Subject: Two-station dry bin filler for an apple packhouse

We fit out packhouses. One customer grades apples of 60 to 85 mm and still fills pallet bins by hand. We need a dry bin filler with two stations: it takes fruit from the grader and lays it gently into one bin while the other is changed. This site comes first, but we expect to order 30 a year.

Each bin takes about 300 kg, and the line fills 12 an hour. The grader can hold its fruit back for 40 seconds at a change, no longer. At most two apples in a hundred may show a new bruise. The bins are 1200 x 1000 mm, some 740 and some 780 mm high, with their floor 130 mm up. They arrive and leave on a pallet truck, from the front, and stand on the floor.

The grader's outlet is a fixed lip, 180 mm wide and 1,020 mm above the floor. It can't move, and it points along your machine's middle line.

You have 3.2 m of width, 3.8 m of length and 3.2 m of height, moving parts included. The forklift that sets the machine down lifts 700 kg. The supply is 400 V three-phase, and we have 2 kW left on it. The hall is dry but dusty, from 0 to 35 °C. Drawing-in points must be guarded to ISO 13857.

We'd like to pay no more than €30,000 a machine in parts and labour. Our builder is a sheet-metal and welding shop with a small machine room. At this volume he'll pay for one simple mould, but for no press tools, and he has two fitters for assembly.

**Design reasoning**

**What the numbers ask**

Twelve bins an hour leave 300 s for each. If the change costs 32 s, 300 kg must pass in 268 s, or 1.12 kg/s. That is seven or eight 70 mm apples a second, and none of them may drop far.

**One head that swings about the outlet**

With a single station the line would stand at every bin change. Two complete fillers avoid that. But a second head (190 kg) and a second frame with conveyor (210 kg) would bring my 610 kg to about 1,010, over the forklift's 700, and would nearly double the drives. So one head serves both bins.

It could travel sideways on a gantry, but then the fixed lip would need a cross conveyor. I let the whole feed conveyor swing instead, with its kingpin under the low end. A lip that ends over the kingpin sees a belt that only turns beneath it. The belt's face is 966 mm above the floor there, 54 under the lip (37 at its crests, and 26 at the lip's corner when swung left), and the conveyor's sides pass 25 under it. The fruit guards stand higher, but pass 25 beside it.

From kingpin to distributor is 2.52 m, and 31° separates the stations. An arm 0.5 m shorter would steepen the belt from 18° to 22° (763 mm of rise over 1,849). The longer arm still fits the room, so I keep the gentler slope.

The kingpin can't carry the head alone: 200 kg at 2.5 m is 4.9 kN m, and on two bearings 57 mm apart that makes 86 kN each, against a rating of 29. So two 125 mm polyurethane wheels run on an arc of 1,800 mm radius. The head still hangs about 0.74 m outside them. That is 1.45 kN m, which the 50 x 80 x 6 boom holds back at about 58 MPa (25 cm³). A person who puts 1 kN on the hood adds about 42; S235 yields at 235.

A 0.18 kW brake motor with a 40:1 worm box turns one wheel at 7°/s. It gives 970 N m about the kingpin. Rolling takes about 230, and starting within a second about 210. Rubber buffers and inductive switches mark the two stations, so I spend nothing on a servo or an encoder here.

**Lowering apples without dropping them**

A chute into an empty bin would let fruit fall most of a metre. I use a finger belt in an upright column. Rows of six fingers, 148 mm apart, carry the apples down its rear run. The fingers are 11 mm thick with gaps of 31, so a 60 mm apple can't pass. The drum shafts are 1,139 mm apart because the column slides 952 mm past a handover point that stays still, and the descending run must always face it.

The fingers come as moulded TPU combs, 18 to a machine and 540 a year. This is where the one mould goes; otherwise the fitters would fix 3,240 single fingers a year. The mould parts along the fingers' middle line.

At the bottom a foam-padded apron and a soft roller brush slow the fruit onto an 860 mm turning disc. Five cloth sheets sweep it round 3.6 times as fast as the disc turns. The disc has two openings of 65° and each sheet spans 62°, so a sheet sinks through with its apples. It gains 0.724° on the disc per degree travelled, so it has passed an opening within 180 / 0.724 = 249°, before it is back at the apron. Cloth flaps under the disc lead the fruit on. At its lowest the disc's top is 60 mm above the bin's floor, and it climbs with the pile.

One 0.09 kW motor drives disc and sheets through two chains. The sheets' sprocket slips at 14 N m, which is 9.8 at the sheets, or about 40 N on an apple 0.25 m out.

**A lifting belt that is also the back wall**

The column needs a lift, and its open back needs something to keep apples in. A rack or screw would do only the first. A 250 mm wide fabric belt does both. It runs from a winch under one roller and over another, then down behind the fingers to a bar at the column's foot. It passes about 15 mm off their tips. This saves a part, and weight in the head.

Head and fruit weigh 200 kg, so 1.96 kN. The winch's worm box is good for 81 N m; on the full coil's 38.5 mm radius that gives about 2.1 kN before friction, and I count on 2.03. The motor is 0.55 kW with a spring brake. The belt breaks at 30 kN, 15 times the load; its clamped ends still need a pull test. Two size 20 profile rails guide the column.

The lower roller hangs in two load cells. If the head meets something on its way down it becomes lighter, and the lift stops. A slack-belt switch backs this up.

The belt draws in where it meets the coil, at hand height. The guard there has a mouth 20 mm high, 124 mm from the nip; ISO 13857 asks 120. Fixed sheet guards fill the wedges at both rollers to within 5 mm of the belt.

On an open feed belt a hand could follow the apples to the fingers. So an aluminium roof lies on the turned-out edges of the fruit guards and makes a tunnel of the belt's upper end. Its mouth is 119 mm high over the belt's troughs and about 0.9 m before the fingers; ISO 13857 asks 850 mm for a slot of up to 120. An 85 mm apple on a crest has 17 mm to spare, but one that rides on others would catch at the mouth, so the trials must show that the fruit lies one deep there.

**The other two drives**

Feed belt and finger belt each have a 0.25 kW motor and a 20:1 box, rated 27 N m. Fruit on the slope, with friction, asks about 98 N, or 4.5 N m at the feed drum. The feed motor sits at the tail, close to the kingpin. The brush takes about 8 N m through a 15:26 chain, or 4.6 at the finger shaft. Four-pole motors on inverters, worm boxes and flanged bearing units are all catalogue goods.

**Made by a welding shop**

Base and swing frame are sawn S235 tube, mostly 50 and 40 mm square, welded and painted. Nearly everything flat or folded is laser-cut sheet: 5 mm for the column's sides, 2 mm for most covers and guards. That asks for simple bends and no press tools. Shafts are turned. Welded frames are never exact, so the track bolts through 17 mm holes under large washers, the carriages have shims, and the conveyor has slots.

Bins run in between a pointed nose and a side guide, in a lane 15 mm wider than they are, up to a stop. A light switch there must see a bin before the head goes down.

**Cables, assembly, service**

The cabinet stands on the left side beam. Two trunk cables cross over the kingpin to boxes on the boom. An energy chain carries the head's cables in one conduit.

The fitters set the swing frame on the base, then winch and rollers, then the conveyor, which is built round its endless belt. Its roof reaches under a cross tie, so it goes on once the conveyor is bolted down. The head is finished on the bench and hoisted in after that, and the lifting belt is clamped at both ends. The winch guard comes off with the belt in place. For service the head is lowered and propped; the prop isn't in the model yet.

**Check against the brief**

- 12 bins an hour: to be tested. Three 70 mm apples a row at 2.9 rows a second make 1.3 kg/s against 1.12, but four of 60 mm only about 1.1, so the finger belt must run faster for small fruit; mixed sizes may pack worse.
- 40 s at a change: met, about 32 s with starts for a full stroke up, the swing and a full stroke down (952 / 90 + 31 / 7 + 952 / 60 = 30.9 s).
- Bruising: to be tested.
- Bins: met. The flaps clear the 780 mm rim by 8 mm where the upper switch stops the lift. That is thin, as the frame sags a little under load, but they are cloth and may brush over it. Inside the bin the rim has only 26 mm to the front wall, and the column 27 to the rear one, so a bin must be pushed fully home.
- Outlet lip: met, as above.
- Room: met, 2.86 x 3.40 x 2.80 m with everything that swings and rises, and about 3.1 m wide with the cabinet's door open.
- Mass: to be weighed. 610 kg by estimate leaves 90 for the fall catch and the two guards still to come.
- Supply: not shown yet. 1.14 kW of motors run together while filling; at 65% efficiency, with 0.12 kW for controls, that is 1.9 kW, too close to 2 for a guess. The draw must be measured, and if it is over, the lift must climb more slowly while the bin fills.
- Dust, 0 to 35 °C: to be tested. Cabinet and junction boxes are IP66 and the ball bearings are sealed, but the cabinet's warmth in summer has to be measured.
- ISO 13857: met on the drawing at the lifting belt's nips and along the feed tunnel, but missed at the column and the hood. A hand can reach the fingers through the column's open back, above the tunnel, through the 19 mm on each side of it and through the 25 mm on each side of the lifting belt, and can reach the brush from below the hood. Before release the machine must get fixed guards to ISO 13857 at both places, which the model doesn't have: a screen on the swing frame, behind the column, and a guard below the hood that weighs less than the 0.07 kN the lift has in hand. It has to be worked out how the screen closes on a column that slides past it, and how the hood's guard closes on the turning disc and still leaves the level sensor its view. The feed drums and the wheels still have to be checked against the standard.
- €30,000: not costed. The single head, the double-duty belt, the plain motors and the single mould serve it. Parts and labour must be priced before release.

One weak spot can't stay. The head hangs on one belt with no fall catch, so nobody may work under it unless it is propped. Before release the swing frame must get a catch that stops a falling head, proved by a drop test. Its grip on the column, and the blow that boom and kingpin then take, have to be worked out first.

The others stay open too. The lift has only a few per cent in hand, and the head's weight is an estimate, so the head must be weighed with the hood's guard on, and beyond that guard it mustn't gain weight. If it is too heavy, the winch needs a stronger worm box with a higher ratio. The feed belt slips at about 115 N by estimate, so its tension needs watching, and its grip must be measured under full load before release. One level sensor sees only the side of the bin that fills first; if the other side stays too low for 300 kg, the head needs a second one.

design.py (build123d, millimetres) builds the pieces and their assembly, and ends with product, the parts list, where each made piece names the folder of its shop programs. Its other words: bodies: what moves as one, the first standing still; joins: how the copies of a body hold; joints: a tree, each at 0 in the pose drawn; stops: copies that meet at the end of a range; loops: pins that close a linkage; couples: gears, screws, belts and cables; cables: drawn only; order: each copy with the way it comes from, and how far; show: about six seconds of the product at work; slings: cloth or cord fast to two bodies; bends: pressed aside as the other moves; limbs: a latch, tab or flap that bends as part of its piece; carries: the load of its use; yearly: how many are made in a year; spec: the ratings, loads, sizes and flows of such a product; drives: what moves each axis; tools: tool points with their payload. Part 1 of 7:

FILE: design.py
"""Two-station dry bin filler: a feed belt and a finger column swing about a rear kingpin, and a turning distributor lays the fruit into either of two pallet bins."""

import math
from collections import defaultdict, namedtuple
from contextlib import contextmanager
from functools import cache

from build123d import *


X, Y, Z = Vector(1, 0, 0), Vector(0, 1, 0), Vector(0, 0, 1)
ON_END = (Align.CENTER, Align.CENTER, Align.MIN)
CUT = Mode.SUBTRACT
SIDES = (-1, 1)  # left, right
CLEAR = {4: 4.5, 5: 5.5, 6: 6.6, 8: 9, 10: 11, 12: 13.5, 14: 15.5, 16: 18}  # ISO 273 clearance holes
PITCH = {4: 0.7, 5: 0.8, 6: 1, 8: 1.25, 10: 1.5, 12: 1.75, 14: 2, 16: 2}  # ISO 261 coarse threads
CLINCH_HOLE = 8.7  # for an M6 self-clinching nut
NUT_HOLE = {5: 7, 6: 8, 10: 12.5, 14: 16.8}  # for the centring collars of DIN 929 weld nuts
BEND_R = {2: 2, 3: 3, 4: 4, 5: 6, 6: 8}  # inside radius for each sheet


def sin(degrees):
    return math.sin(math.radians(degrees))


def cos(degrees):
    return math.cos(math.radians(degrees))


def tan(degrees):
    return math.tan(math.radians(degrees))


def polar(radius, degrees):
    return radius * cos(degrees), radius * sin(degrees)


# ---------------------------------------------------------------- sizes

# Bins and stations
BIN_L, BIN_W, BIN_RIM, BIN_FLOOR = 1200, 1000, 30, 130
STATION_X, STATION_Y = 680, 516  # pushed home against the bin stop
RIBBED_BIN_H, PANEL_BIN_H = 780, 740

# Axes
PIVOT_Y = 2930
RIGHT_STATION, LEFT_STATION = 9.5, -21.5  # swing angles
LIFT_DOWN, LIFT_UP = 810, 142  # at the top the flaps swing clear over both bins' rims

# Base, in floor coordinates
BEAM, WALL = 50, 3  # square tube
BASE_Z = 110  # the beams' middle
BASE_TOP, BASE_UNDER = BASE_Z + BEAM / 2, BASE_Z - BEAM / 2
FRONT_BEAM_Y, FRONT_BEAM_X = 1045, 1294
TONGUE_Y, REAR_BEAM_X, PIVOT_SPAN = -20, 330, 200
SPLAY = 29  # the side beams to the middle line
FEET = [(0, 20), *[(s * 1130, FRONT_BEAM_Y) for s in SIDES], *[(s * 270, PIVOT_Y + PIVOT_SPAN / 2) for s in SIDES], (0, 1180)]
FOOT_H, PAD_T, PLATE_T, BEARING_PLATE_T = 35, 15, 8, 10
TRACK_R, TRACK_W, TRACK_T, TRACK_TOP = 1800, 100, 15, 657.5
POST_ANGLES, CAP_T, CAP_W, TRACK_BOLTS = (-19, 0, 19), 10, 140, [(-46, -30), (46, 30)]
TRACK_HOLE = 17  # lets a welded post stand 3.5 off its place
END_POST_TOP, BUFFER_Z = 700, 680
SWITCH_Z, SWITCH_LUG, SWITCH_LEAD = 674, (30, 46, 5), 0.8  # each swing switch stands that many degrees past its station, and sees the fork 33 before the buffer meets
BASE_EARTH = (-68, 95)
STOP_T, STOP_BOLTS = 6, [(48, -25), (48, 25)]
NOSE = [(-76, 420), (-76, 30), (0, -110), (76, 30), (76, 420)]
NOSE_Z, NOSE_BOLTS, GUIDE_T = (70, 185), (110, 350), 3
GUIDE_Y, GUIDE_Z, GUIDE_BOLTS = (790, 1014), (95, 210), [(975, 125), (975, 180)]
BIN_STOP_T, BIN_SWITCH_X, EYE_OUT = 4, 1200, 10  # each switch sees a bin's outer corner post within 10 of home

# Cabinet: x along the left side beam, y outward, z from its floor
CABINET, CABINET_Z, CABINET_WALL, DOOR = (760, 280, 760), 170, 1.5, 20
UPRIGHTS, UPRIGHT_TOP, CABINET_BOLTS = (130, 630), 690, (80, 480)
ISOLATOR = (172, 580)
MOUNT_Y, MOUNT_T, MOUNT_BOLTS = 20, 2.5, [(x, z) for x in (60, 700) for z in (50, 710)]
DIN_ROWS, DIN_X, DIN_L, DIN_USED = (600, 385, 170), 400, 560, 510  # EN 60715 top-hat rails, 35 x 7.5
GLANDS, INLET = (440, 510, 580, 650), (150, 420)
GLAND_Y, EARTH_STUD = 70, (715, 200)

# Swing frame: origin on the floor under the kingpin, the head toward -y
TUBE = 40
FRAME_X = 235  # middle of rails, posts and front struts
FRAME_OUT, FRAME_IN = FRAME_X + TUBE / 2, FRAME_X - TUBE / 2
KINGPIN_D, KINGPIN_HEAD, PIVOT_TUBE, PIVOT_Z, PIVOT_CAP_T = 40, 50, 80, (210, 315), 6
BOOM_FROM, BOOM_TO, BOOM_W, BOOM_H, BOOM_WALL = Vector(0, -PIVOT_TUBE / 2, 262), Vector(0, -1615, 1185), 50, 80, 6
REAR_TIE, TIE_END_T, STRUT_HEAD_Y = (60, 120, 5), 5, -1651
RAIL_FROM, RAIL_TO = (-1510, 1160), (-2100, 1313)
POST_Y, POST_D, POST_Z = -2130, 60, (1285, 1846)
POST_CAP_T = 4
CROSSBAR_Y, CROSSBAR_Z, CROSSBAR_X = -1780, 817, 449
FRONT_TIE_Y, FRONT_TIE_Z, STRUT_TOP_Y = -2075, 1306, -2065
LEG, LEG_X, LEG_ON_BOOM, RUNG_Z = 25, 167.5, 250, 752
ARCH_CENTRE, ARCH_R, PANEL_R, WINDOW_R, ARCH_T, BAND_T = (-2273, 1153), 715, 695, 650, 4, 5
PANEL_SILL, WINDOW_SILL, ARCH_SCREW_R, ARCH_SCREW_ANGLES, SILL_SCREWS = 28, 68, 668, [24 + 16.5 * k for k in range(4)], (-1618, -1785, -1950, -2075)
WHEEL_ANGLE, WHEEL_D, WHEEL_W = 12, 125, 40
WHEEL_Z = TRACK_TOP + WHEEL_D / 2
FORK, FORK_WALL, FORK_UNDER, BUFFER_D, BUFFER_H = (140, 80), 6, 664, 25, 20
FORK_TOP = CROSSBAR_Z - TUBE / 2 - PLATE_T
SOCKET_D, SOCKET_L, SOCKET_DEEP, SOCKET_Z = 56, 80, 70, 1770
ARM_D, ARM_WALL, ARM_R, ARM_Z, ARM_L, ARM_TURN = 42.4, 3, 75, 2000, 606, -10
BRACKET_Z, BRACKET_H, BRACKET_T, BRACKET_BOLTS = 1582.5, 365, 5, (-155, 0, 155)
CARRIAGE_SPAN, BRACKET_JACKS = 225, (-77.5, 77.5)
CARRIAGE_SHIM, CHEEK_SHIM = 2, 1  # chosen at assembly, to take up what the weldments are off in width
CLIP_ANGLES = (20, 38, 60)
FRAME_BOX_AT, FRAME_EARTH, BOOM_CLIPS = (440, -15), 132, [(820, 4), (1330, 4)]  # along the boom, and above its middle

# Winch and curtain
WINCH_D, WINCH_WALL, COIL_D, WINCH_L, WINCH_GEAR_X, WINCH_Z = 51, 4, 75, 270, -305, 1028
WINCH_DISC_T = 6
CURTAIN_T, BELT_W = 2, 250
BEAD_D = 10  # the curtain's lower end is welded round a cord
CLAMP_BAR, CLAMP_L, CLAMP_SCREWS = (4, 20), 240, [50 * k for k in range(-2, 3)]  # screws its other end to the winch tube, under two dead turns
ROLLER_D, ROLLER_L, LOWER_ROLLER, UPPER_ROLLER = 50, 256, (-2134, 1290), (-2186, 1516)
CHEEK_T = 6
CELL_D, CELL_T, CELL_BODY_D, CELL_H, CELL_NOSE_D, CELL_SQUARE = 70, 10, 44, 20, 20, 40  # the lower roller's axle hangs in two load cells, which weigh the head by the curtain's pull
RAMP_AT, RAMP_L, RAMP_T, RAMP_SCREW_DEPTHS = (-2218, 1590), 32, 3, (18, 34)  # an upright bar, 27 clear of the belt's crests
RAMP_SLOPE, RAMP_PAD_L, RAMP_PAD_T = 30, 32, 4

# Fixed guards of the curtain's nips: origin on the winch shaft, the curtain running out toward -y
CURTAIN_SLOPE, WINCH_GUARD_R, WINCH_GUARD_X, WINCH_SLOT = 21, 48, 172, 33  # the plummer blocks and the struts shut the slots for the shaft
THROAT_Y, THROAT_H, THROAT_RISE, THROAT_LIP = -160, 20, 60, 20  # ISO 13857: a slot of 20 lies 120 or more from the nip
WINCH_FLANGE_X, WINCH_FLANGE_H, WINCH_COVER_X, WINCH_GUARD_HOLE = 132, 36, 173, 8  # under large washers, the holes take up what the welded hangers are off, and what the cover grows with warmth
WINCH_NUT_AT, THROAT_POST_AT = (115, 28), (145, -138)  # the cover's screws: x and z in the rear flange, x and y in the throat
HANGER, HANGER_X, HANGER_TAPS = (20, 35), 147, (-10, 10)
GUARD_PIN_D, GUARD_PIN_L, GUARD_PIN_OUT, GUARD_PIN_X = 3, 12, 3, 6  # one in each hanger locates the guard, by a hole and a slot
NIP_GAP = 4  # between each roller's guard and the curtain, too narrow for a fingertip (ISO 13857)
NIP_GUARD_Z = (-35, -21)  # floor and edges of the channel under the upper roller, from its axis

# Feed conveyor: origin on the tail shaft, uphill toward -y
FEED_SLOPE, TAIL, FEED_L = 18, (225, 843), 2470
FEED_DRUM_D, FEED_DRUM_WALL, BELT_T, WAVE_H, WAVES, BELT_SAG = 88.9, 3.2, 3, 16, 52, 56
LAGGING_T = 3.2  # rubber on the tail drum, which drives
TAIL_PLATE_Y, TAIL_PLATE_H, TAIL_STUDS = (-75, 78), 102, [(y, z) for y in (-32, 45) for z in (-40, 40)]
TAIL_TRAVEL, TAIL_JACK_Y = (-15, 30), -102  # the tail drum slides that far to slacken and to tighten the belt
SIDE_X, SIDE_T, SIDE_H, FLANGE_X, LIP = 128, 3, 150, 155, 22
SIDE_OUT = SIDE_X + SIDE_T
CHEEK_X = SIDE_OUT + CHEEK_SHIM
CHANNEL_Y, FLANGE_SCREW_X = (80, -2340), 141.5
STRIP_X, STRIP_WALL, RIGHT_STRIP_Y = 183, 2.5, -280
GUARD_Y, GUARD_TOP = (-260, CHANNEL_Y[1]), 166
SKIRT_Y, SKIRT_H, SKIRT_FLARE = (-280, -2260), 42, 8
GUARD_HOLE_Y, GUARD_HOLES = 120, (40, 80)  # two spare holes, from one end and up the wall
ROOF_Y, ROOF_LIP_Y, ROOF_LIP = (-1660, -2590), -2440, 48  # ISO 13857: a slot of up to 120 lies 850 or more from the fingers
ROOF_SCREW_X, ROOF_SCREWS = 146, (-1750, -2010, -2260)
WING_Y, WING_Z = -2215, (1632, 1765)  # on the swing frame: the sides wall the fruit in as far as the fingers
BED_SCREWS, BED_SCREW_Z = [-135 - 440 * k for k in range(6)], 22
CHEEK_BOLTS = [(62 - FEED_L, -20), (104 - FEED_L, -20)]  # their nuts lie between the belt's runs
LEG_PLATE_X, LEG_PLATE_T, LEG_BOLTS = 156, 6, 64
CHEEK_HOLE, LEG_SLOT = 11, (23, 11)  # under large washers, they take up what the welded frame is off

# Column: origin on the lower finger shaft
HEAD_Y, HEAD_Z = -2400, 1262
COLUMN_X, COLUMN_T, FRONT_T, FACET = 155, 5, 3, 25
COLUMN_IN = COLUMN_X - COLUMN_T
FRONT_Y, REAR_Y, COLUMN_UNDER, COLUMN_TOP, FRONT_UNDER = -200, 220, -102, 1370, 60
CAP_BREAK_Y, CAP_R, EAVE_Z, CAP_SCREWS = -70, 360, 1252, [(x, 1237) for x in (-118, 0, 118)]
TIE, TIE_AT, TIE_SCREWS = 16, (106, COLUMN_TOP - 10), (-90, 90)
CAP_STRUT_W, CAP_STRUT_AT, CAP_STRUT_TILT, CAP_STRUT_SCREWS = 36, (-28, 1343), 17, (-10, 10)
WINDOW, WINDOW_CORNER, WINDOWS_Z = (220, 300), 30, (368, 968)
PANE_STUDS = [(x, z) for x in (-100, 100) for z in (-165, 165)]
FINGER_DRUM_D, FINGER_DRUM_WALL, ROWS, ROW_PITCH, FIRST_ROW = 120, 2, 18, 148, 72
UPPER_Z = round((ROWS * ROW_PITCH - math.pi * (FINGER_DRUM_D + BELT_T)) / 2, 1)
FINGERS, FINGER_PITCH, FINGER_D, FINGER_STRAIGHT, FINGER_R, FINGER_BEND = 6, 42, 11, 54, 60, 55  # TPU of 95 Shore A, 60 MPa or more, so that an apple doesn't spread two fingers
COMB = (240, 3, 24)
FINGER_DRUM_L, PIN_X, BRUSH_PIN_X = BELT_W + 3, 134, 144
TAKE_UP_W, TAKE_UP_Z, TAKE_UP_BOLTS = 160, (-245, 75), [(y, z) for y in (-58, 58) for z in (42, -45, -205)]
TAKE_UP_RIB, TAKE_UP_CLIPS = (6, 12), [(-68, 12), (-64, -234)]
JACK_Z, JACK_BOLTS, JACK_BLOCK = -272, (-17, 17), (16, 50, 20)
RAIL_Y, RAIL_Z, RAIL_L, RAIL_PITCH, SEAT_Y = 197, 633, 1440, 60, (150, 215)  # size 20 profile rail
RAIL_HOLES = [RAIL_PITCH * (k - 11.5) for k in range(24)]
SEAT_SCREW_Y, SEAT_SCREWS = 161, (-68, *range(328, 1000, 210), 1308)
FLAG, FLAGS_Z, FLAG_HOLES = (20, 100, 6), (134, 1153), (15, 40)  # left: the top of the lift, seen 6 before the stop; right: its bottom, seen 28 before
CARRIAGE_L, CARRIAGE_H, CARRIAGE_HOLES = 77.5, 30, [(a, b) for a in (-18, 18) for b in (-16, 16)]
STOP_BLOCK, STOP_Y, STOP_SCREWS, STOP_BUFFER_X, STOP_PAD = (35, 20, 27), 167.5, (-10, 10), 17, (20, 20, 30)  # rubber buffers on the column meet pads in the guide brackets
CONDUIT_D, CONDUIT_Z, CONDUIT_SCREWS, CROSS_TUBE_D = 25, 643, (-38, 38), 38  # corrugated, bore 19.5: its four cables fill 37%
CABLE_CLIPS = [(129, 836), (129, 611)]
CURTAIN_Y, BAR_T, BAR_Z, CURTAIN_BOLTS = 187, 16, (-6, 44), [(40 * k - 100, 19) for k in range(6)]
APRON_R, APRON_T, APRON_W, APRON_Z, APRON_TURN = 155, 6, 240, (-10, 40), 62
APRON_SLIDE, APRON_KNEE_R, APRON_LAY, APRON_FALL = 98, 150, 170, 7  # past its curve it slopes on to the brush, and ends 13 over the rods' pockets
APRON_PAD_T, APRON_TAIL_X, APRON_NOTCH = 6, -88, (2, 14)  # its left edge steps in to clear the rim
LEVEL_SENSOR = (-176, -337, -88)  # under the hood, outside the left brush arm: it looks past the strip brushes at the side that fills first
SENSOR_CLIPS, LEVEL_ENTRY = [(x, 88) for x in (-100, 100)], (180, -45)  # its lead crosses the column's front under the hood, and rises through the bearing shelf
LINK_PITCH, LINK_W, LINK_H, CHAIN_X = 45, 52, 35, -228
CHAIN_FOOT, CHAIN_HEAD, CHAIN_END_L = (-2124, 1910), (-57, 1330), 42
CHAIN_LEAN = (0, 0, 0, 1, 1, 2, 2, 2, 3, 3, 5, 7, 11, 15, 21, 28, 36, 48, 64, 83, 103, 124)  # each link from upright; two more close the loop
CHAIN_UNROLL = 560  # with the head that far down, the last links hang straight
CHAIN_SCREWS, CHAIN_SCREW_Z, CHAIN_FLOOR_Z, CHAIN_BRACKET_SCREWS = (-12, 12), -31, -20, [(-100, 1308), (-100, 1253)]

# Brush roller, hood, distributor drive and its guard, in the column's coordinates
CHAIN_PITCH, ROLLER_DIA = 9.525, 6.35  # ISO 606 06B-1
BRUSH_D, BRUSH_W, BRUSH_Z, SPROCKET_X = 250, 280, -78, 203  # the bristles comb the fingers, and pass 50 over the sheets
BRUSH_CONE, BRUSH_TIP_D = 100, 140  # its left end is trimmed to clear the rim
BRUSH_DRIVE = (15, 26, 78)  # teeth on the lower finger shaft, teeth on the brush, links: the bristles run about as fast as the sheets
CHAIN_RUNS = BRUSH_DRIVE[2] - (BRUSH_DRIVE[0] + BRUSH_DRIVE[1]) / 2
BRUSH_SPAN = CHAIN_PITCH / 4 * (CHAIN_RUNS + math.sqrt(CHAIN_RUNS ** 2 - 2 * ((BRUSH_DRIVE[1] - BRUSH_DRIVE[0]) / math.pi) ** 2))
BRUSH_Y = -math.sqrt(BRUSH_SPAN ** 2 - BRUSH_Z ** 2)
CASE_R, CASE_X, CASE_DEEP, CASE_BOLTS = 49, 193, 32, (97, 194)  # the brush chain's case
ARM_T, BRUSH_ARM_BOLTS = 6, [(-110, 30), (-155, 30), (-110, -70), (-155, -70)]
WEB_X = COLUMN_X + ARM_T
HOOD_X, HOOD_Y, HOOD_Z, HOOD_R, HOOD_TAIL_Y, SKIN = (-200, 248), -400, 104, 170, -90, 2
HOOD_SCREWS = [(-182, -120), (-182, -165), (205, -212)]
DISC_X, DISC_Y, DISC_Z = 261, -105, -262  # the disc's top face
JACK_X, JACK_Y = 297, 15
SHEET_DRIVE, DISC_DRIVE = (30, 21, 52), (15, 38, 54)  # teeth on the jack shaft, teeth driven, links: the sheets run 3.6 times as fast as the disc, so each has sunk through an opening within 249 degrees, before it is back at the apron
SHELF_Z, GEAR_SHELF_Z, FOOT_FLANGE_Z, WEB_Y = HOOD_Z - SKIN, 307, -138, (-172, 95)
WEB_BOLTS = [(-140, -70), (70, -70), (-140, 50), (70, 50), (-10, 250), (70, 250)]
COVER_R, COVER_T, FOOT_R = 422, 5, 160
COVER_BOLTS = [(DISC_X + x, DISC_Y + y) for x, y in (polar(FOOT_R - 18, angle) for angle in range(-90, 91, 45))]
STAY_Y, STAY_T, STAY_X, STAY_TAB = -182, 4, (234, 254, 294), 28  # its straight edge, its waist and its toe
STAY_BOLTS = [(x, STAY_Y + 18) for x in (244, 282)]
SHEET_CHAIN_Z, HOLLOW_TOP, BUSH_FLANGE = 150, 178, 1.5
DISC_CHAIN_Z = HOLLOW_TOP + BUSH_FLANGE + 2.65
GUARD_SPAN, GUARD_Z, GUARD_R, GUARD_SLANT, GUARD_FOOT = (-190, 110), 483, 120, 69.5, (300, -67)
GUARD_NOTCH, MOTOR_HOLE_D, COLLAR_D, COLLAR_SCREWS = (250, 111), 124, 155, [polar(70, 30 + 60 * k) for k in range(6)]
LID_SCREWS, ANGLE_SCREW_X = [(192, 466), (315, 466), (421, 412), (400, 246), (346, 102), (290, -47)], 194
ANGLE_T, ANGLE_LEGS, ANGLE_SCREW, ANGLE_L, FRONT_ANGLE_L, ANGLE_HOLES = 5, (34, 52), 25, 140, 330, (-50, 50)
TOP_ANGLE_Y, REAR_ANGLE_Z, FRONT_ANGLE_Z, LID_SCREW_Z = -85, 395, 281, 245
GUARD_ENTRIES, HEAD_EARTH = [(232, 5, "Conduit grommet"), (185, 75, "Motor grommet")], (-90, 320)

# Distributor: origin on the disc's top face, x along a flap
DISC_TURN, RIM_D, RIM_T, RIM_H, DISC_T, FOAM_T = 306, 860, 2, 103, 3, 8
OPENING, OPENING_R, COVE_H = 65, (70, 352), 90  # a foam cove fills the corner from the openings to the rim
FLAP_R, FLAP_L, FLAP_FOLD, FLAP_T, FLAP_SCREWS = (52, 417), 348, 135, 2, [(x, 45) for x in (120, 250, 380)]
FLAP_STRIP_T = 5
CHORD, STRIP_L, STRIP_H, BRISTLES, STRIP_SCREWS = 362, 456, 28, (36, 95), [(378, y) for y in (-140, 0, 140)]
STRIP_RIVETS = [100 * k for k in range(-2, 3)]
SHEETS, SHEET_ANGLE, SHEET_R, SHEET_T = 5, 62, (110, 340), 1  # each is smaller than an opening, and sinks through it with its fruit
ROD_D, ROD_Z, SHEET_HUB_D, SHEET_HUB_Z, ROD_DEEP = 12, 20, 90, (11, 45), 22  # fruit has 90 of headroom over a rod in its pocket
POCKET_T, POCKET_SLOPE, POCKET_SEAM = 3, 60, (14, 34)  # the seam lies that far behind the rod
DISC_HUB_D, DISC_HUB_Z, DISC_PIN_Z, SPIDER_R = 40, (-32, 8), -18, 105

# Operator box: origin where the arm enters its top
DESK_Z, DESK_X, DESK_Y, DESK_H, DESK_BREAK = 1662, 152, (-62, 34), 195, 30
SCREEN, SCREEN_CUT, SCREEN_AT = (128, 102), (119, 93), (-5, -78)  # 4.3 inch panel
BUTTONS = {"White button": (-112, -37), "Black button": (-112, -87), "Blue button": (104, -37)}
EMERGENCY_STOP, BUTTON_HOLE = (100, -117), 22.3  # IEC 60947-5-1
LEGEND_W, LEGEND_TOP, LEGENDS = 28, 32, ("White button", "Blue button")
DESK_STRIP, DESK_STRIP_Y, DESK_STRIP_EARS = (100, 24, 20), -14, (-58, 58)  # terminals on the box's floor
DESK_LUG_L, DESK_LUGS = 30, [(DESK_Y[1] - 10, z) for z in (-14, -150)]

# Bought units
Unit = namedtuple("Unit", "bore length width bolts hole flange hub seat middle short ring rim bolt grub")  # insert bearing units
UCFL204 = Unit(20, 113, 60, 90, 12, 12, 25.5, 47, 15, 12.7, 31, 28.2, 10, 6)
UCFL206 = Unit(30, 148, 80, 117, 16, 14, 31, 62, 18, 15.9, 38.1, 39.7, 14, 6)
UCF208 = Unit(40, 130, 100, 102, 16, 16, 36, 80, 21, 19, 49.2, 51.8, 14, 8)
UCP205 = Unit(25, 140, 38, 105, 13, 15, 36.5, 52, 0, 14.3, 34.1, 33.7, 10, 6)
WormBox = namedtuple("WormBox", "centres half top side face sleeve flange bore key circle screw worm")  # NMRV pattern
BOX_40 = WormBox(40, 50, 71.5, 35.5, 36.5, 39, 70, 18, 6, 75, 6, 20)
BOX_50 = WormBox(50, 60, 84, 42.5, 43.5, 46, 80, 25, 8, 85, 8, 24)
Motor = namedtuple("Motor", "flange fins cowl_from length box_top box shaft box_from gland corner", defaults=(22, Z, 0))  # IEC 60072, B14; gland: the way its cable leaves; corner: of a square cowl
Gearmotor = namedtuple("Gearmotor", "box motor ratio rpm brake")
GEARMOTORS = {
    "Belt": Gearmotor(BOX_40, Motor(90, 122, 145, 200, 104, 80, 12), 20, 1350, False),
    "Feed": Gearmotor(BOX_40, Motor(90, 122, 145, 200, 110, 80, 12, 58, -Z), 20, 1350, False),
    "Swing": Gearmotor(BOX_40, Motor(90, 122, 135, 258, 104, 80, 12, corner=36), 40, 1350, True),
    "Lift": Gearmotor(BOX_50, Motor(105, 130, 118, 265, 112, 68, 15, 22, corner=56), 30, 1370, True),
    "Disc": Gearmotor(BOX_40, Motor(80, 110, 128, 176, 95, 72, 10, gland=Y), 100, 1340, False)}
TORQUE_T, BELT_ARM, SWING_ARM, LIFT_ARM = 5, 66, 100, 85
SPACERS = {"Torque spacer": 56, "Tail spacer": 86}  # between a torque arm and its plate
LIFT_BOSS = (20, 28)  # welded through the left rear strut
GEAR_STANDOFF, TAIL_STANDOFF = (spacer + TORQUE_T + BOX_40.face for spacer in SPACERS.values())  # a box's middle from the plate that takes its torque
SWITCH_L, SWITCH_GAP, SWITCH_HOLE = 80, 3, 12.5  # M12 x 1 barrel
GROMMETS = {"Conduit grommet": (CONDUIT_D, 30, SKIN), "Motor grommet": (7, 12, SKIN), "Sensor grommet": (5, 10, ARM_T), "Arm grommet": (10, 28, SOCKET_L - SOCKET_DEEP)}  # cable, hole, wall
JUNCTION, JUNCTION_EARS = (200, 120, 80), (-108, 108)


# ---------------------------------------------------------------- frames and derived places

def spot(frame, point):
    return (frame * Pos(*point)).position


def along(frame, way):
    return spot(frame, way) - frame.position


def seat(point, z, x=None):
    """A place at a point, with its z and x axes as given."""
    return Plane(tuple(point), x_dir=x, z_dir=z).location


FLOOR = Location()
PIVOT = Pos(0, PIVOT_Y, 0)
SWING = PIVOT * Rot(0, 0, RIGHT_STATION)
FEED_ON_SWING = Pos(0, *TAIL) * Rot(-FEED_SLOPE, 0, 0)
FEED = SWING * FEED_ON_SWING
HEAD = SWING * Pos(0, HEAD_Y, HEAD_Z)
DISC = HEAD * Pos(DISC_X, DISC_Y, DISC_Z) * Rot(0, 0, DISC_TURN)
SOCKET = SWING * Pos(-FRAME_OUT - SOCKET_D / 2, POST_Y, 0) * Rot(0, 0, ARM_TURN)
DESK = SOCKET * Pos(0, -ARM_L, DESK_Z)


def on_track(angle):
    """The track's middle at an angle about the kingpin, with y toward the kingpin."""
    return Rot(0, 0, angle) * Pos(0, -TRACK_R, 0)


STOP_X = FORK[0] / 2 + BUFFER_H
END_ANGLE = WHEEL_ANGLE - LEFT_STATION
END_POST = spot(PIVOT * on_track(END_ANGLE), (STOP_X + BEAM / 2, 0, 0))
SPLAY_WAY = Vector(-sin(SPLAY), cos(SPLAY), 0)
KNEE = END_POST - SPLAY_WAY * 45 + Z * BASE_Z  # where tie and side beam meet
CAB = Pos(-END_POST.X, END_POST.Y, CABINET_Z) * Rot(0, 0, 90 - SPLAY) * Pos(30, BEAM / 2, 0)

BOOM_WAY = (BOOM_TO - BOOM_FROM).normalized()
BOOM_UP = BOOM_WAY.cross(X)
RAIL_WAY = Vector(0, RAIL_TO[0] - RAIL_FROM[0], RAIL_TO[1] - RAIL_FROM[1]).normalized()
RAIL_UP = RAIL_WAY.cross(X)


def on_boom(distance, up=0, x=0):
    return BOOM_FROM + BOOM_WAY * distance + BOOM_UP * up + X * x


def rail_z(y, above=0):
    """Height of the side rail's middle line at y, or of a line that far above it."""
    return RAIL_FROM[1] + (y - RAIL_FROM[0]) * RAIL_WAY.Z / RAIL_WAY.Y + above / RAIL_UP.Z


STRUT_X, REAR_TIE_X, REAR_TIE_Y = FRAME_IN - TUBE / 2, FRAME_IN - TIE_END_T, BOOM_TO.Y - REAR_TIE[0] / 2
STRUT_FOOT, STRUT_HEAD = Vector(0, CROSSBAR_Y, CROSSBAR_Z + TUBE / 2), Vector(0, STRUT_HEAD_Y, BOOM_TO.Z - REAR_TIE[1] / 2)
STRUT_WAY = (STRUT_HEAD - STRUT_FOOT).normalized()
STRUT_BACK = STRUT_WAY.cross(X)
WINCH_STANDOFF = TUBE / 2 + UCP205.hub
WINCH_ON_STRUT = STRUT_FOOT + STRUT_WAY * round((WINCH_Z - STRUT_BACK.Z * WINCH_STANDOFF - STRUT_FOOT.Z) / STRUT_WAY.Z)
WINCH = WINCH_ON_STRUT + STRUT_BACK * WINCH_STANDOFF
LIFT_EYE = WINCH_ON_STRUT - STRUT_WAY * LIFT_ARM
WINCH_R = (WINCH_D + COIL_D) / 4 + 1  # mean radius of the wound curtain
WINCH_GUARD = Pos(WINCH) * Rot(-CURTAIN_SLOPE, 0, 0)
THROAT_Z = WINCH_GUARD_R - SKIN - THROAT_H
HANGER_HEAD = Vector(0, REAR_TIE_Y, STRUT_HEAD.Z)
HANGER_Y = spot(WINCH_GUARD.inverse(), HANGER_HEAD).Y

LEG_FOOT = on_boom(LEG_ON_BOOM, BOOM_H / 2 + TUBE)
FEED_UP = along(FEED_ON_SWING, Z)
LEG_HEAD = LEG_FOOT + BOOM_UP * ((spot(FEED_ON_SWING, (0, 0, -SIDE_H / 2 - LEG_PLATE_T)) - LEG_FOOT).dot(FEED_UP) / BOOM_UP.dot(FEED_UP))
LEG_Y = round(spot(FEED_ON_SWING.inverse(), LEG_HEAD).Y)

SEAT_X = COLUMN_X + PLATE_T
CARRIAGE_X = SEAT_X + CARRIAGE_H
BRACKET_X = CARRIAGE_X + CARRIAGE_SHIM
CARRIAGES = [BRACKET_Z + s * CARRIAGE_SPAN / 2 for s in SIDES]
LIFT_STOPS = [BRACKET_Z - HEAD_Z + s * (travel + BRACKET_H / 2 + BUFFER_H + STOP_BLOCK[1] / 2) for s, travel in zip(SIDES, (LIFT_UP, LIFT_DOWN))]
TAKE_UP_X, TAIL_X = COLUMN_X + BEARING_PLATE_T, SIDE_OUT + BEARING_PLATE_T
FINGER_GEAR_X, FEED_GEAR_X = TAKE_UP_X + GEAR_STANDOFF, TAIL_X + TAIL_STANDOFF
FLAG_SCREWS = {s: [z + s * hole for hole in FLAG_HOLES] for s, z in zip(SIDES, FLAGS_Z)}
BRUSH_WAY = Vector(0, BRUSH_Y, BRUSH_Z).normalized()
CASE_SCREWS = [tuple(BRUSH_WAY * distance)[1:] for distance in CASE_BOLTS]
LUG_Y = FORK[1] / 2 - 2 * FORK_WALL
SWING_GEAR_Y, DISC_GEAR_Z = LUG_Y + GEAR_STANDOFF, GEAR_SHELF_Z + BOX_40.face
APRON_Y, MOTOR_HOLE = CURTAIN_Y + BAR_T + 2 * CURTAIN_T, (JACK_X + BOX_40.centres, DISC_GEAR_Z)
LIFT_ARM_X, SWITCH_RISE = WINCH_GEAR_X + BOX_50.face, SWITCH_Z - TRACK_TOP + TRACK_T
ROD_L = SHEET_R[1] - SHEET_HUB_D / 2 + ROD_DEEP
ARM_ENDS = SOCKET_Z + SOCKET_L - SOCKET_DEEP, DESK_Z - SKIN - SOCKET_DEEP


# ---------------------------------------------------------------- features that many pieces share

def block(xs, ys, zs, mode=Mode.ADD):
    with Locations((min(xs), min(ys), min(zs))):
        Box(max(xs) - min(xs), max(ys) - min(ys), max(zs) - min(zs), align=Align.MIN, mode=mode)


def boss(d, points, way, length, mode=Mode.ADD):
    with Locations(*[seat(point, way) for point in points]):
        Cylinder(d / 2, length, align=ON_END, mode=mode)


def holes(d, points, way, depth):
    boss(d, points, way, depth, CUT)


def dots(d, points, mode=CUT):
    """Round holes in a sketch."""
    with Locations(*points):
        Circle(d / 2, mode=mode)


def both(half):
    return -half, half


def at_x(x):
    return Plane.YZ.offset(x)


def at_y(y):
    """The plane of x and z at y; what is extruded from it grows toward -y."""
    return Plane.XZ.offset(-y)


def turning(a, b, c):
    """The directions into and out of corner b, and the angle turned there, positive to the left."""
    into, out = (Vector(b[:2]) - Vector(a[:2])).normalized(), (Vector(c[:2]) - Vector(b[:2])).normalized()
    return into, out, math.degrees(math.atan2(into.cross(out).Z, into.dot(out)))


def outline(points):
    """A closed outline; a third number rounds that corner."""
    ends = []
    for a, b, c in zip([points[-1], *points], points, [*points[1:], points[0]]):
        into, out, angle = turning(a, b, c)
        reach = b[2] * tan(abs(angle) / 2) if len(b) > 2 else 0
        ends.append((Vector(b[:2]) - into * reach, Vector(b[:2]) + out * reach, into))
    with BuildSketch() as sketch:
        with BuildLine():
            for (start, end, into), (following, *_) in zip(ends, [*ends[1:], ends[0]]):
                if (end - start).length > 1e-6:
                    TangentArc(start, end, tangent=into)
                if (following - end).length > 1e-6:
                    Line(end, following)
        make_face()
    return sketch.sketch


def bent(points, t):
    """The section of a bent sheet: the corners of one face, with the metal to the left. A third number is the inside radius of a rolled corner."""
    face, back = [], []
    for k, point in enumerate(points):
        if 0 < k < len(points) - 1:
            into, out, angle = turning(points[k - 1], point, points[k + 1])
            inside = point[2] if len(point) > 2 else BEND_R[t]
            shift = Z.cross(into + out) * (t / (1 + into.dot(out)))
            face.append((*point[:2], inside + t * (angle > 0)))
            back.append((point[0] + shift.X, point[1] + shift.Y, inside + t * (angle < 0)))
        else:
            a, b = points[:2] if k == 0 else points[-2:]
            shift = Z.cross((Vector(b[:2]) - Vector(a[:2])).normalized()) * t
            face.append(point)
            back.append((point[0] + shift.X, point[1] + shift.Y))
    return outline(face + back[::-1])


def sector(inner, outer, start, end):
    """A piece of a ring, between two angles."""
    with BuildSketch() as sketch:
        with BuildLine():
            for radius in (inner, outer):
                CenterArc((0, 0), radius, start, end - start)
            for angle in (start, end):
                Line(polar(inner, angle), polar(outer, angle))
        make_face()
    return sketch.sketch


def plate(size, t, *drilled, corner=3):
    """A plain rectangular plate on z = 0; drilled: pairs of a diameter and its places."""
    with BuildPart() as part:
        with BuildSketch():
            RectangleRounded(*size, corner)
            for d, points in drilled:
                dots(d, points)
        extrude(amount=t)
    return part.part


def ring(outside, bore, t):
    with BuildPart() as part:
        with BuildSketch():
            Circle(outside / 2)
            Circle(bore / 2, mode=CUT)
        extrude(amount=t)
    return part.part


def square_of(side):
    return [(a, b) for a in both(side / 2) for b in both(side / 2)]


def bolt_circle(box):
    return [polar(box.circle / 2, angle) for angle in (45, 135, 225, 315)]


def spread(start, end, count, margin):
    """Evenly spaced places between two ends."""
    first = start + math.copysign(margin, end - start)
    return [first + k * (start + end - 2 * first) / (count - 1) for k in range(count)]


# ---------------------------------------------------------------- sawn tubes and bars

Section = namedtuple("Section", "w h wall round_edged", defaults=[False])  # h = 0: round; wall = 0: solid
Member = namedtuple("Member", "section length cuts holes place")


def member(section, start, end, up=Z, cuts=(None, None), drilled=()):
    """A sawn length between two points. cuts: the normal of each end that isn't square; drilled: (diameter, mouth, direction, depth). Its own x runs along it from the start."""
    start, end = Vector(start), Vector(end)
    way = (end - start).normalized()
    place = seat(start, up - way * up.dot(way), way)
    own = place.inverse()
    return Member(Section(*section), (end - start).length, [along(own, normal or way) for normal in cuts], [(d, spot(own, mouth), along(own, into), depth) for d, mouth, into, depth in drilled], place)


def cut_length(section, length, *drilled):
    return member(section, (0, 0, 0), (length, 0, 0), drilled=drilled)


def tube_corner(section):
    return 2 * section.wall


def sawn(name):
    section, length, cuts, drilled, _ = MEMBERS[name]
    over = 2 * max(section.w, section.h)
    with BuildPart() as part:
        with BuildSketch(at_x(-over)):
            if not section.h:
                Circle(section.w / 2)
                if section.wall:
                    Circle(section.w / 2 - section.wall, mode=CUT)
            elif section.wall:
                RectangleRounded(section.w, section.h, tube_corner(section))
                RectangleRounded(section.w - 2 * section.wall, section.h - 2 * section.wall, section.wall, mode=CUT)
            elif section.round_edged:
                SlotOverall(section.h, section.w, rotation=90)
            else:
                Rectangle(section.w, section.h)
        extrude(amount=length + 2 * over)
        for x, normal, way in zip((0, length), cuts, (1, -1)):
            split(bisect_by=Plane((x, 0, 0), z_dir=normal * math.copysign(1, way * normal.X)))
        for d, mouth, into, depth in drilled:
            holes(d, [mouth], into, depth)
    return part.part


def stud_hole(x, y):
    return CLEAR[16], (x, y, BASE_UNDER), Z, WALL + 1


def end_taps(size, length, depth, y=0):
    return (size, (0, y, 0), X, depth), (size, (length, y, 0), -X, depth)


def side_beam_at(y):
    return KNEE + SPLAY_WAY * ((y - KNEE.Y) / SPLAY_WAY.Y)


SQUARE_50, SQUARE_40 = (BEAM, BEAM, WALL), (TUBE, TUBE, WALL)
BEHIND_FRONT_BEAM, TRACK_BEAM_Y = FRONT_BEAM_Y + BEAM / 2, PIVOT_Y - TRACK_R * cos(POST_ANGLES[-1])
PIVOT_BEAM_Y, REAR_BEAM_Y = PIVOT_Y - PIVOT_SPAN / 2, PIVOT_Y + PIVOT_SPAN / 2
PIVOT_BEAM_X = side_beam_at(PIVOT_BEAM_Y).X - BEAM / 2 / cos(SPLAY)
TRACK_UNDER = TRACK_TOP - TRACK_T
RUNG_AT = LEG_FOOT + BOOM_UP * ((RUNG_Z - LEG_FOOT.Z) / BOOM_UP.Z)
FORK_BOLTS = both(UCFL204.bolts / 2)
GUIDE_BOLT_Y = POST_Y + 5
SLEEVE = {8: 14, 10: 16}  # welded into a tube, round a bolt of that size
SLEEVE_HOLE = {size: d + 0.2 for size, d in SLEEVE.items()}
WINCH_BOLT_HOLES = [(SLEEVE_HOLE[10], WINCH_ON_STRUT + STRUT_WAY * a + STRUT_BACK * (TUBE / 2), -STRUT_BACK, TUBE) for a in both(UCP205.bolts / 2)]

MEMBERS = {
    "Front beam": member(SQUARE_50, (-FRONT_BEAM_X, FRONT_BEAM_Y, BASE_Z), (FRONT_BEAM_X, FRONT_BEAM_Y, BASE_Z), drilled=[stud_hole(*foot) for foot in FEET[1:3]]),
    "Tongue": member(SQUARE_50, (0, TONGUE_Y, BASE_Z), (0, FRONT_BEAM_Y - BEAM / 2, BASE_Z), drilled=[stud_hole(*FEET[0]), *[(SLEEVE_HOLE[8], (0, y, BASE_TOP), -Z, BEAM) for y in NOSE_BOLTS]]),
    "Spine": member(SQUARE_50, (0, BEHIND_FRONT_BEAM, BASE_Z), (0, PIVOT_BEAM_Y - BEAM / 2, BASE_Z), drilled=[stud_hole(*FEET[5])]),
    "Tie": member(SQUARE_50, (KNEE.X, BEHIND_FRONT_BEAM, BASE_Z), KNEE, cuts=(None, Y + SPLAY_WAY)),
    "Side beam": member(SQUARE_50, KNEE, side_beam_at(REAR_BEAM_Y - BEAM / 2), cuts=(Y + SPLAY_WAY, Y)),
    "Track beam": member(SQUARE_50, (BEAM / 2, TRACK_BEAM_Y, BASE_Z), (KNEE.X - BEAM / 2, TRACK_BEAM_Y, BASE_Z)),
    "Pivot beam": member(SQUARE_50, (-PIVOT_BEAM_X, PIVOT_BEAM_Y, BASE_Z), (PIVOT_BEAM_X, PIVOT_BEAM_Y, BASE_Z), cuts=[Vector(s * cos(SPLAY), sin(SPLAY), 0) for s in SIDES]),
    "Rear beam": member(SQUARE_50, (-REAR_BEAM_X, REAR_BEAM_Y, BASE_Z), (REAR_BEAM_X, REAR_BEAM_Y, BASE_Z), drilled=[stud_hole(*foot) for foot in FEET[3:5]]),
    "Track post": member(SQUARE_50, (0, 0, BASE_TOP), (0, 0, TRACK_UNDER - CAP_T), up=Y),
    "End post": member(SQUARE_50, (0, 0, BASE_TOP), (0, 0, END_POST_TOP), up=Y),
    "Upright": member(SQUARE_50, (0, 0, BASE_TOP), (0, 0, UPRIGHT_TOP), up=Y, drilled=[(SLEEVE_HOLE[8], (0, BEAM / 2, CABINET_Z + z), -Y, BEAM) for z in CABINET_BOLTS]),
    "Nose spacer": cut_length((20, 0, 5), NOSE_Z[1] - BASE_TOP),
    "Pivot tube": member((PIVOT_TUBE, PIVOT_TUBE, 4), (0, 0, PIVOT_Z[0]), (0, 0, PIVOT_Z[1]), up=Y),
    "Boom": member((BOOM_W, BOOM_H, BOOM_WALL), BOOM_FROM, BOOM_TO, cuts=(Y, Y), drilled=[(5, on_boom(*screw, BOOM_W / 2), -X, BOOM_WALL + 1) for screw in BOOM_CLIPS]),
    "Rear tie": member(REAR_TIE, (-REAR_TIE_X, REAR_TIE_Y, BOOM_TO.Z), (REAR_TIE_X, REAR_TIE_Y, BOOM_TO.Z)),
    "Side rail": member(SQUARE_40, (0, *RAIL_FROM), (0, *RAIL_TO), cuts=(None, Y)),
    "Guide post": member((TUBE, POST_D, WALL), (0, POST_Y, POST_Z[0]), (0, POST_Y, POST_Z[1]), up=Y, drilled=[(SLEEVE_HOLE[8], (TUBE / 2, GUIDE_BOLT_Y, BRACKET_Z + z), -X, TUBE) for z in BRACKET_BOLTS]),
    "Cross tie": cut_length(SQUARE_40, 2 * FRAME_IN),
    "Crossbar": member((BEAM, TUBE, WALL), (-CROSSBAR_X, CROSSBAR_Y, CROSSBAR_Z), (CROSSBAR_X, CROSSBAR_Y, CROSSBAR_Z), cuts=[Vector(s, 0, 1) for s in SIDES]),
    "Front strut": member(SQUARE_40, STRUT_FOOT, (0, STRUT_TOP_Y, rail_z(STRUT_TOP_Y, -TUBE / 2)), cuts=(Z, RAIL_UP)),
    "Rear strut": member(SQUARE_40, STRUT_FOOT, STRUT_HEAD, cuts=(Z, Z), drilled=WINCH_BOLT_HOLES),
    "Torque strut": member(SQUARE_40, STRUT_FOOT, STRUT_HEAD, cuts=(Z, Z), drilled=[(LIFT_BOSS[0] + 0.2, LIFT_EYE + X * (TUBE / 2), -X, TUBE), *WINCH_BOLT_HOLES]),
    "Leg bar": cut_length(SQUARE_40, 2 * LEG_X + LEG),
    "Leg": member((LEG, LEG, 2), LEG_FOOT, LEG_HEAD, cuts=(None, FEED_UP)),
    "Rung": cut_length((15, 15, 1.5), 2 * LEG_X - LEG),

    "Wheel fork": member((*FORK, FORK_WALL), (0, 0, FORK_UNDER), (0, 0, FORK_TOP), up=Y, drilled=[
        (24, (0, FORK[1] / 2, WHEEL_Z), -Y, FORK[1]), (6, (FORK[0] / 2, 0, BUFFER_Z), -X, FORK_WALL + 1),
        *[(NUT_HOLE[10], (x, s * FORK[1] / 2, WHEEL_Z), -Y * s, FORK_WALL + 1) for x in FORK_BOLTS for s in SIDES]]),
    "Beam sleeve": cut_length((SLEEVE[8], 0, 2.5), BEAM),
    "Post sleeve": cut_length((SLEEVE[8], 0, 2.5), TUBE),
    "Strut sleeve": cut_length((SLEEVE[10], 0, 2.5), TUBE),
    **{name: cut_length((18, 0, 4.5), length) for name, length in SPACERS.items()},
    "Winch sleeve": cut_length((32, 0, 3.3), -WINCH_GEAR_X - BOX_50.sleeve - STRUT_X - UCP205.ring + UCP205.short),
    "Winch tube": cut_length((WINCH_D, 0, WINCH_WALL), WINCH_L, *[(5, (WINCH_L / 2 + x, 0, WINCH_D / 2), -Z, WINCH_WALL + 1) for x in CLAMP_SCREWS]),
    "Clamp bar": cut_length((*CLAMP_BAR, 0, True), CLAMP_L),
    "Guard hanger": member((*HANGER, 0), spot(WINCH_GUARD, (0, HANGER_Y, WINCH_GUARD_R)), HANGER_HEAD, cuts=(None, Z), drilled=[
        (GUARD_PIN_D, spot(WINCH_GUARD, (GUARD_PIN_X, HANGER_Y, WINCH_GUARD_R)), along(WINCH_GUARD, Z), GUARD_PIN_L - GUARD_PIN_OUT),
        *[(6, spot(WINCH_GUARD, (0, HANGER_Y + y, WINCH_GUARD_R)), along(WINCH_GUARD, Z), 20) for y in HANGER_TAPS]]),
    "Feed drum tube": cut_length((FEED_DRUM_D, 0, FEED_DRUM_WALL), BELT_W),
    "Tail drum tube": cut_length((FEED_DRUM_D - 2 * LAGGING_T, 0, FEED_DRUM_WALL), BELT_W),
    "Finger drum tube": cut_length((FINGER_DRUM_D, 0, FINGER_DRUM_WALL), FINGER_DRUM_L),
    "Cross tube": cut_length((CROSS_TUBE_D, 0, 2), 2 * COLUMN_X - 0.6),
    "Curtain bar": cut_length((BAR_T, BAR_Z[1] - BAR_Z[0], 0, True), 2 * COLUMN_IN, *[(6, (COLUMN_IN + x, BAR_T / 2, z - sum(BAR_Z) / 2), -Y, BAR_T) for x, z in CURTAIN_BOLTS]),
    "Cap tie": cut_length((TIE, TIE, 0), 2 * COLUMN_IN, *end_taps(6, 2 * COLUMN_IN, 20), *[(6, (COLUMN_IN + x, 0, TIE / 2), -Z, TIE) for x in TIE_SCREWS]),
    "Cap strut": cut_length((CAP_STRUT_W, TIE, 0), 2 * COLUMN_IN, *[tap for y in CAP_STRUT_SCREWS for tap in end_taps(6, 2 * COLUMN_IN, 20, y)]),
    "Desk lug": cut_length((TIE, TIE, 0), DESK_LUG_L, (5, (0, 0, 0), X, DESK_LUG_L)),
    "Jack block": member((JACK_BLOCK[0], JACK_BLOCK[2], 0), (0, -JACK_BLOCK[1] / 2, 0), (0, JACK_BLOCK[1] / 2, 0), drilled=[(8, (0, 0, JACK_BLOCK[2] / 2), -Z, JACK_BLOCK[2]), *[(CLEAR[6], (JACK_BLOCK[0] / 2, y, 0), -X, JACK_BLOCK[0]) for y in JACK_BOLTS]]),
    "Take-up rib": cut_length((*TAKE_UP_RIB, 0), TAKE_UP_W - 10),
    "Lift stop": cut_length((*STOP_BLOCK[:2], 0), STOP_BLOCK[2], (6, (STOP_BUFFER_X, 0, STOP_BLOCK[1] / 2), -Z, STOP_BLOCK[1]), *[(CLEAR[8], (0, y, 0), X, STOP_BLOCK[2]) for y in STOP_SCREWS]),
    "Stop pad": cut_length((*STOP_PAD[:2], 0), STOP_PAD[2]),
    "Case spacer": cut_length((12, 0, 2.5), CASE_DEEP),
    "Sheet rod": cut_length((ROD_D, 0, 0), ROD_L, end_taps(6, ROD_L, 18)[1])}


# ---------------------------------------------------------------- turned pieces

# outside, inside: (diameter, to z) from z = 0; taps: (size, depth, end 0 or 1); keys: (z, length, width); cross: (diameter, z, angle, depth); flats: (z, length, depth). Keyways and flats face +x.
Round = namedtuple("Round", "outside inside taps keys cross flats", defaults=((), (), (), (), ()))
EDGE = 0.8  # lead-in chamfer
KEY_H, KEY_DEPTH, KEY_HUB = {6: 6, 8: 7}, {6: 3.5, 8: 4}, {6: 2.8, 8: 3.3}  # DIN 6885 A


def diameter_at(steps, z):
    return next(d for d, end in steps if z <= end)


def turned(name):
    spec = ROUNDS[name]
    length = spec.outside[-1][1]
    with BuildPart() as part:
        with BuildSketch(Plane.XZ):
            for steps, mode in ((spec.outside, Mode.ADD), (spec.inside, CUT)):
                for (d, end), start in zip(steps, (0, *(z for _, z in steps))):
                    with Locations((0, start)):
                        Rectangle(d / 2, end - start, align=Align.MIN, mode=mode)
        revolve(axis=Axis.Z)
        rims = part.edges().filter_by(GeomType.CIRCLE).group_by(Axis.Z)
        chamfer(rims[0] + rims[-1], EDGE)
        for size, depth, end in spec.taps:
            holes(size, [(0, 0, end * length)], Z * (1 - 2 * end), depth)
        for z, long, wide in spec.keys:
            with BuildSketch(at_x(diameter_at(spec.outside, z) / 2 - KEY_DEPTH[wide])):
                with Locations((0, z)):
                    SlotOverall(long, wide, rotation=90)
            extrude(amount=wide, mode=CUT)
        for z, long, depth in spec.flats:
            radius = diameter_at(spec.outside, z) / 2
            block((radius - depth, radius), both(radius), (z - long / 2, z + long / 2), CUT)
        for d, z, angle, depth in spec.cross:
            holes(d, [(*polar(diameter_at(spec.outside, z) / 2, angle), z)], -Vector(*polar(1, angle)), depth)
    return part.part


def geared_shaft(start, gear, keys=(), **features):
    """A 20 mm shaft whose far end is stepped and keyed for a size 40 worm box with its middle at gear."""
    return Round(((UCFL204.bore, gear - BOX_40.sleeve - start), (BOX_40.bore, gear + BOX_40.sleeve - 0.5 - start)), taps=[(6, 22, 1)], keys=[(gear - start, 32, 6), *keys], **features)


def pin_holes(start, *places):
    return [(6, x - start, 0, UCFL204.bore) for x in places]


def unit_top(unit):
    return unit.middle - unit.short + unit.ring


KINGPIN_Z = BASE_TOP - unit_top(UCF208) - 1  # 1 of end play under the lower ring
KINGPIN_SHOULDER = BASE_TOP + PAD_T + unit_top(UCF208)
FINGER_SHAFT_X, BRUSH_SHAFT_X, TAIL_SHAFT_X, WHEEL_SHAFT_Y, WINCH_SHAFT_X = -199, -196, -175, -76, 218
SPROCKET_L, TOOTH_W, SPROCKET_KEY, SPROCKET_SCREW = 25, 5.3, 9, 12.5
SPROCKET_END = SPROCKET_X + SPROCKET_L - TOOTH_W / 2
JACK_FOOT, WHEEL_PIN_Y = SHELF_Z + 2, 26
HOLLOW_FOOT, INNER_FOOT, INNER_TOP = DISC_Z + SHEET_HUB_Z[0], DISC_Z + DISC_HUB_Z[0], DISC_CHAIN_Z + SPROCKET_L - TOOTH_W / 2
HOLLOW_L = HOLLOW_TOP - HOLLOW_FOOT
BEARING_6004 = (20, 42, 12, 27)  # bore, outside, width, inner ring
SEAT_K5, SEAT_N7 = 0.01, -0.02  # on a shaft, and in a bore that turns
HUB_DISC, HUB_BOSS, HEAD_HUB_L, BUSH_L = 7, 14, 18, 16.5
AXLE_SHOULDER, ROLLER_SHOULDER = SIDE_X - BELT_W / 2 + BEARING_6004[2], CHEEK_X - ROLLER_L / 2 + BEARING_6004[2]
SOCKET_SCREWS = (28, 62)

ROUNDS = {
    "Kingpin": Round(((KINGPIN_D, KINGPIN_SHOULDER - KINGPIN_Z), (KINGPIN_HEAD, PIVOT_Z[1] + 2 * PIVOT_CAP_T - KINGPIN_Z)), taps=[(12, 32, 0)]),
    "Idle wheel shaft": Round(((20, -2 * WHEEL_SHAFT_Y),), cross=pin_holes(WHEEL_SHAFT_Y, WHEEL_PIN_Y)),
    "Drive wheel shaft": geared_shaft(WHEEL_SHAFT_Y, SWING_GEAR_Y, cross=pin_holes(WHEEL_SHAFT_Y, WHEEL_PIN_Y)),
    "Winch shaft": Round(((BOX_50.bore, WINCH_SHAFT_X - WINCH_GEAR_X + BOX_50.sleeve - 0.5),), taps=[(6, 22, 1)], keys=[(WINCH_SHAFT_X - WINCH_GEAR_X, 50, 8)]),
    "Lift spacer": Round(((LIFT_BOSS[0], TUBE), (LIFT_BOSS[1], TUBE - FRAME_IN - LIFT_ARM_X - TORQUE_T)), taps=[(12, 30, 1)]),
    "Roller": Round(((ROLLER_D, ROLLER_L),), ((BEARING_6004[1] + SEAT_N7, BEARING_6004[2]), (36, ROLLER_L - BEARING_6004[2]), (BEARING_6004[1] + SEAT_N7, ROLLER_L))),
    "Roller axle": Round(((BEARING_6004[0] + SEAT_K5, ROLLER_SHOULDER), (25, 2 * CHEEK_X - ROLLER_SHOULDER), (BEARING_6004[0] + SEAT_K5, 2 * CHEEK_X)), taps=[(10, 26, 0), (10, 26, 1)]),
    "Tail shaft": geared_shaft(TAIL_SHAFT_X, FEED_GEAR_X),
    "Head axle": Round(((BEARING_6004[0] + SEAT_K5, AXLE_SHOULDER), (25, 2 * SIDE_X - AXLE_SHOULDER), (BEARING_6004[0] + SEAT_K5, 2 * SIDE_X)), taps=[(10, 26, 0), (10, 26, 1)]),
    "Head hub": Round(((FEED_DRUM_D - 2 * FEED_DRUM_WALL - 0.2, HEAD_HUB_L),), ((36, HEAD_HUB_L - BEARING_6004[2]), (BEARING_6004[1] + SEAT_N7, HEAD_HUB_L))),
    "Finger hub": Round(((FINGER_DRUM_D - 2 * FINGER_DRUM_WALL - 0.2, HUB_DISC), (FINGER_DRUM_D + 10, HUB_DISC + 3), (40, HUB_DISC + HUB_BOSS)), ((20, HUB_DISC + HUB_BOSS),), cross=[(6, PIN_X - FINGER_DRUM_L / 2 + HUB_DISC, 0, 40)]),
    "Upper shaft": geared_shaft(FINGER_SHAFT_X, FINGER_GEAR_X, cross=pin_holes(FINGER_SHAFT_X, PIN_X)),
    "Lower shaft": Round(((20, SPROCKET_END - FINGER_SHAFT_X),), keys=[(SPROCKET_X + SPROCKET_KEY - FINGER_SHAFT_X, 20, 6)], cross=pin_holes(FINGER_SHAFT_X, PIN_X)),
    "Brush shaft": Round(((20, SPROCKET_END - BRUSH_SHAFT_X),), keys=[(SPROCKET_X + SPROCKET_KEY - BRUSH_SHAFT_X, 20, 6)], cross=pin_holes(BRUSH_SHAFT_X, BRUSH_PIN_X)),
    "Jack shaft": geared_shaft(JACK_FOOT, DISC_GEAR_Z, keys=[(z + SPROCKET_KEY - JACK_FOOT, 20, 6) for z in (SHEET_CHAIN_Z, DISC_CHAIN_Z)]),
    "Hollow shaft": Round(((UCFL206.bore, HOLLOW_L),), ((23, BUSH_L), (22, HOLLOW_L - BUSH_L), (23, HOLLOW_L)), flats=[(SHEET_CHAIN_Z + SPROCKET_SCREW - HOLLOW_FOOT, 12, 1)]),
    "Inner shaft": Round(((20, INNER_TOP - INNER_FOOT),), taps=[(6, 22, 1)], keys=[(DISC_CHAIN_Z + SPROCKET_KEY - INNER_FOOT, 20, 6)], cross=pin_holes(INNER_FOOT, DISC_Z + DISC_PIN_Z)),
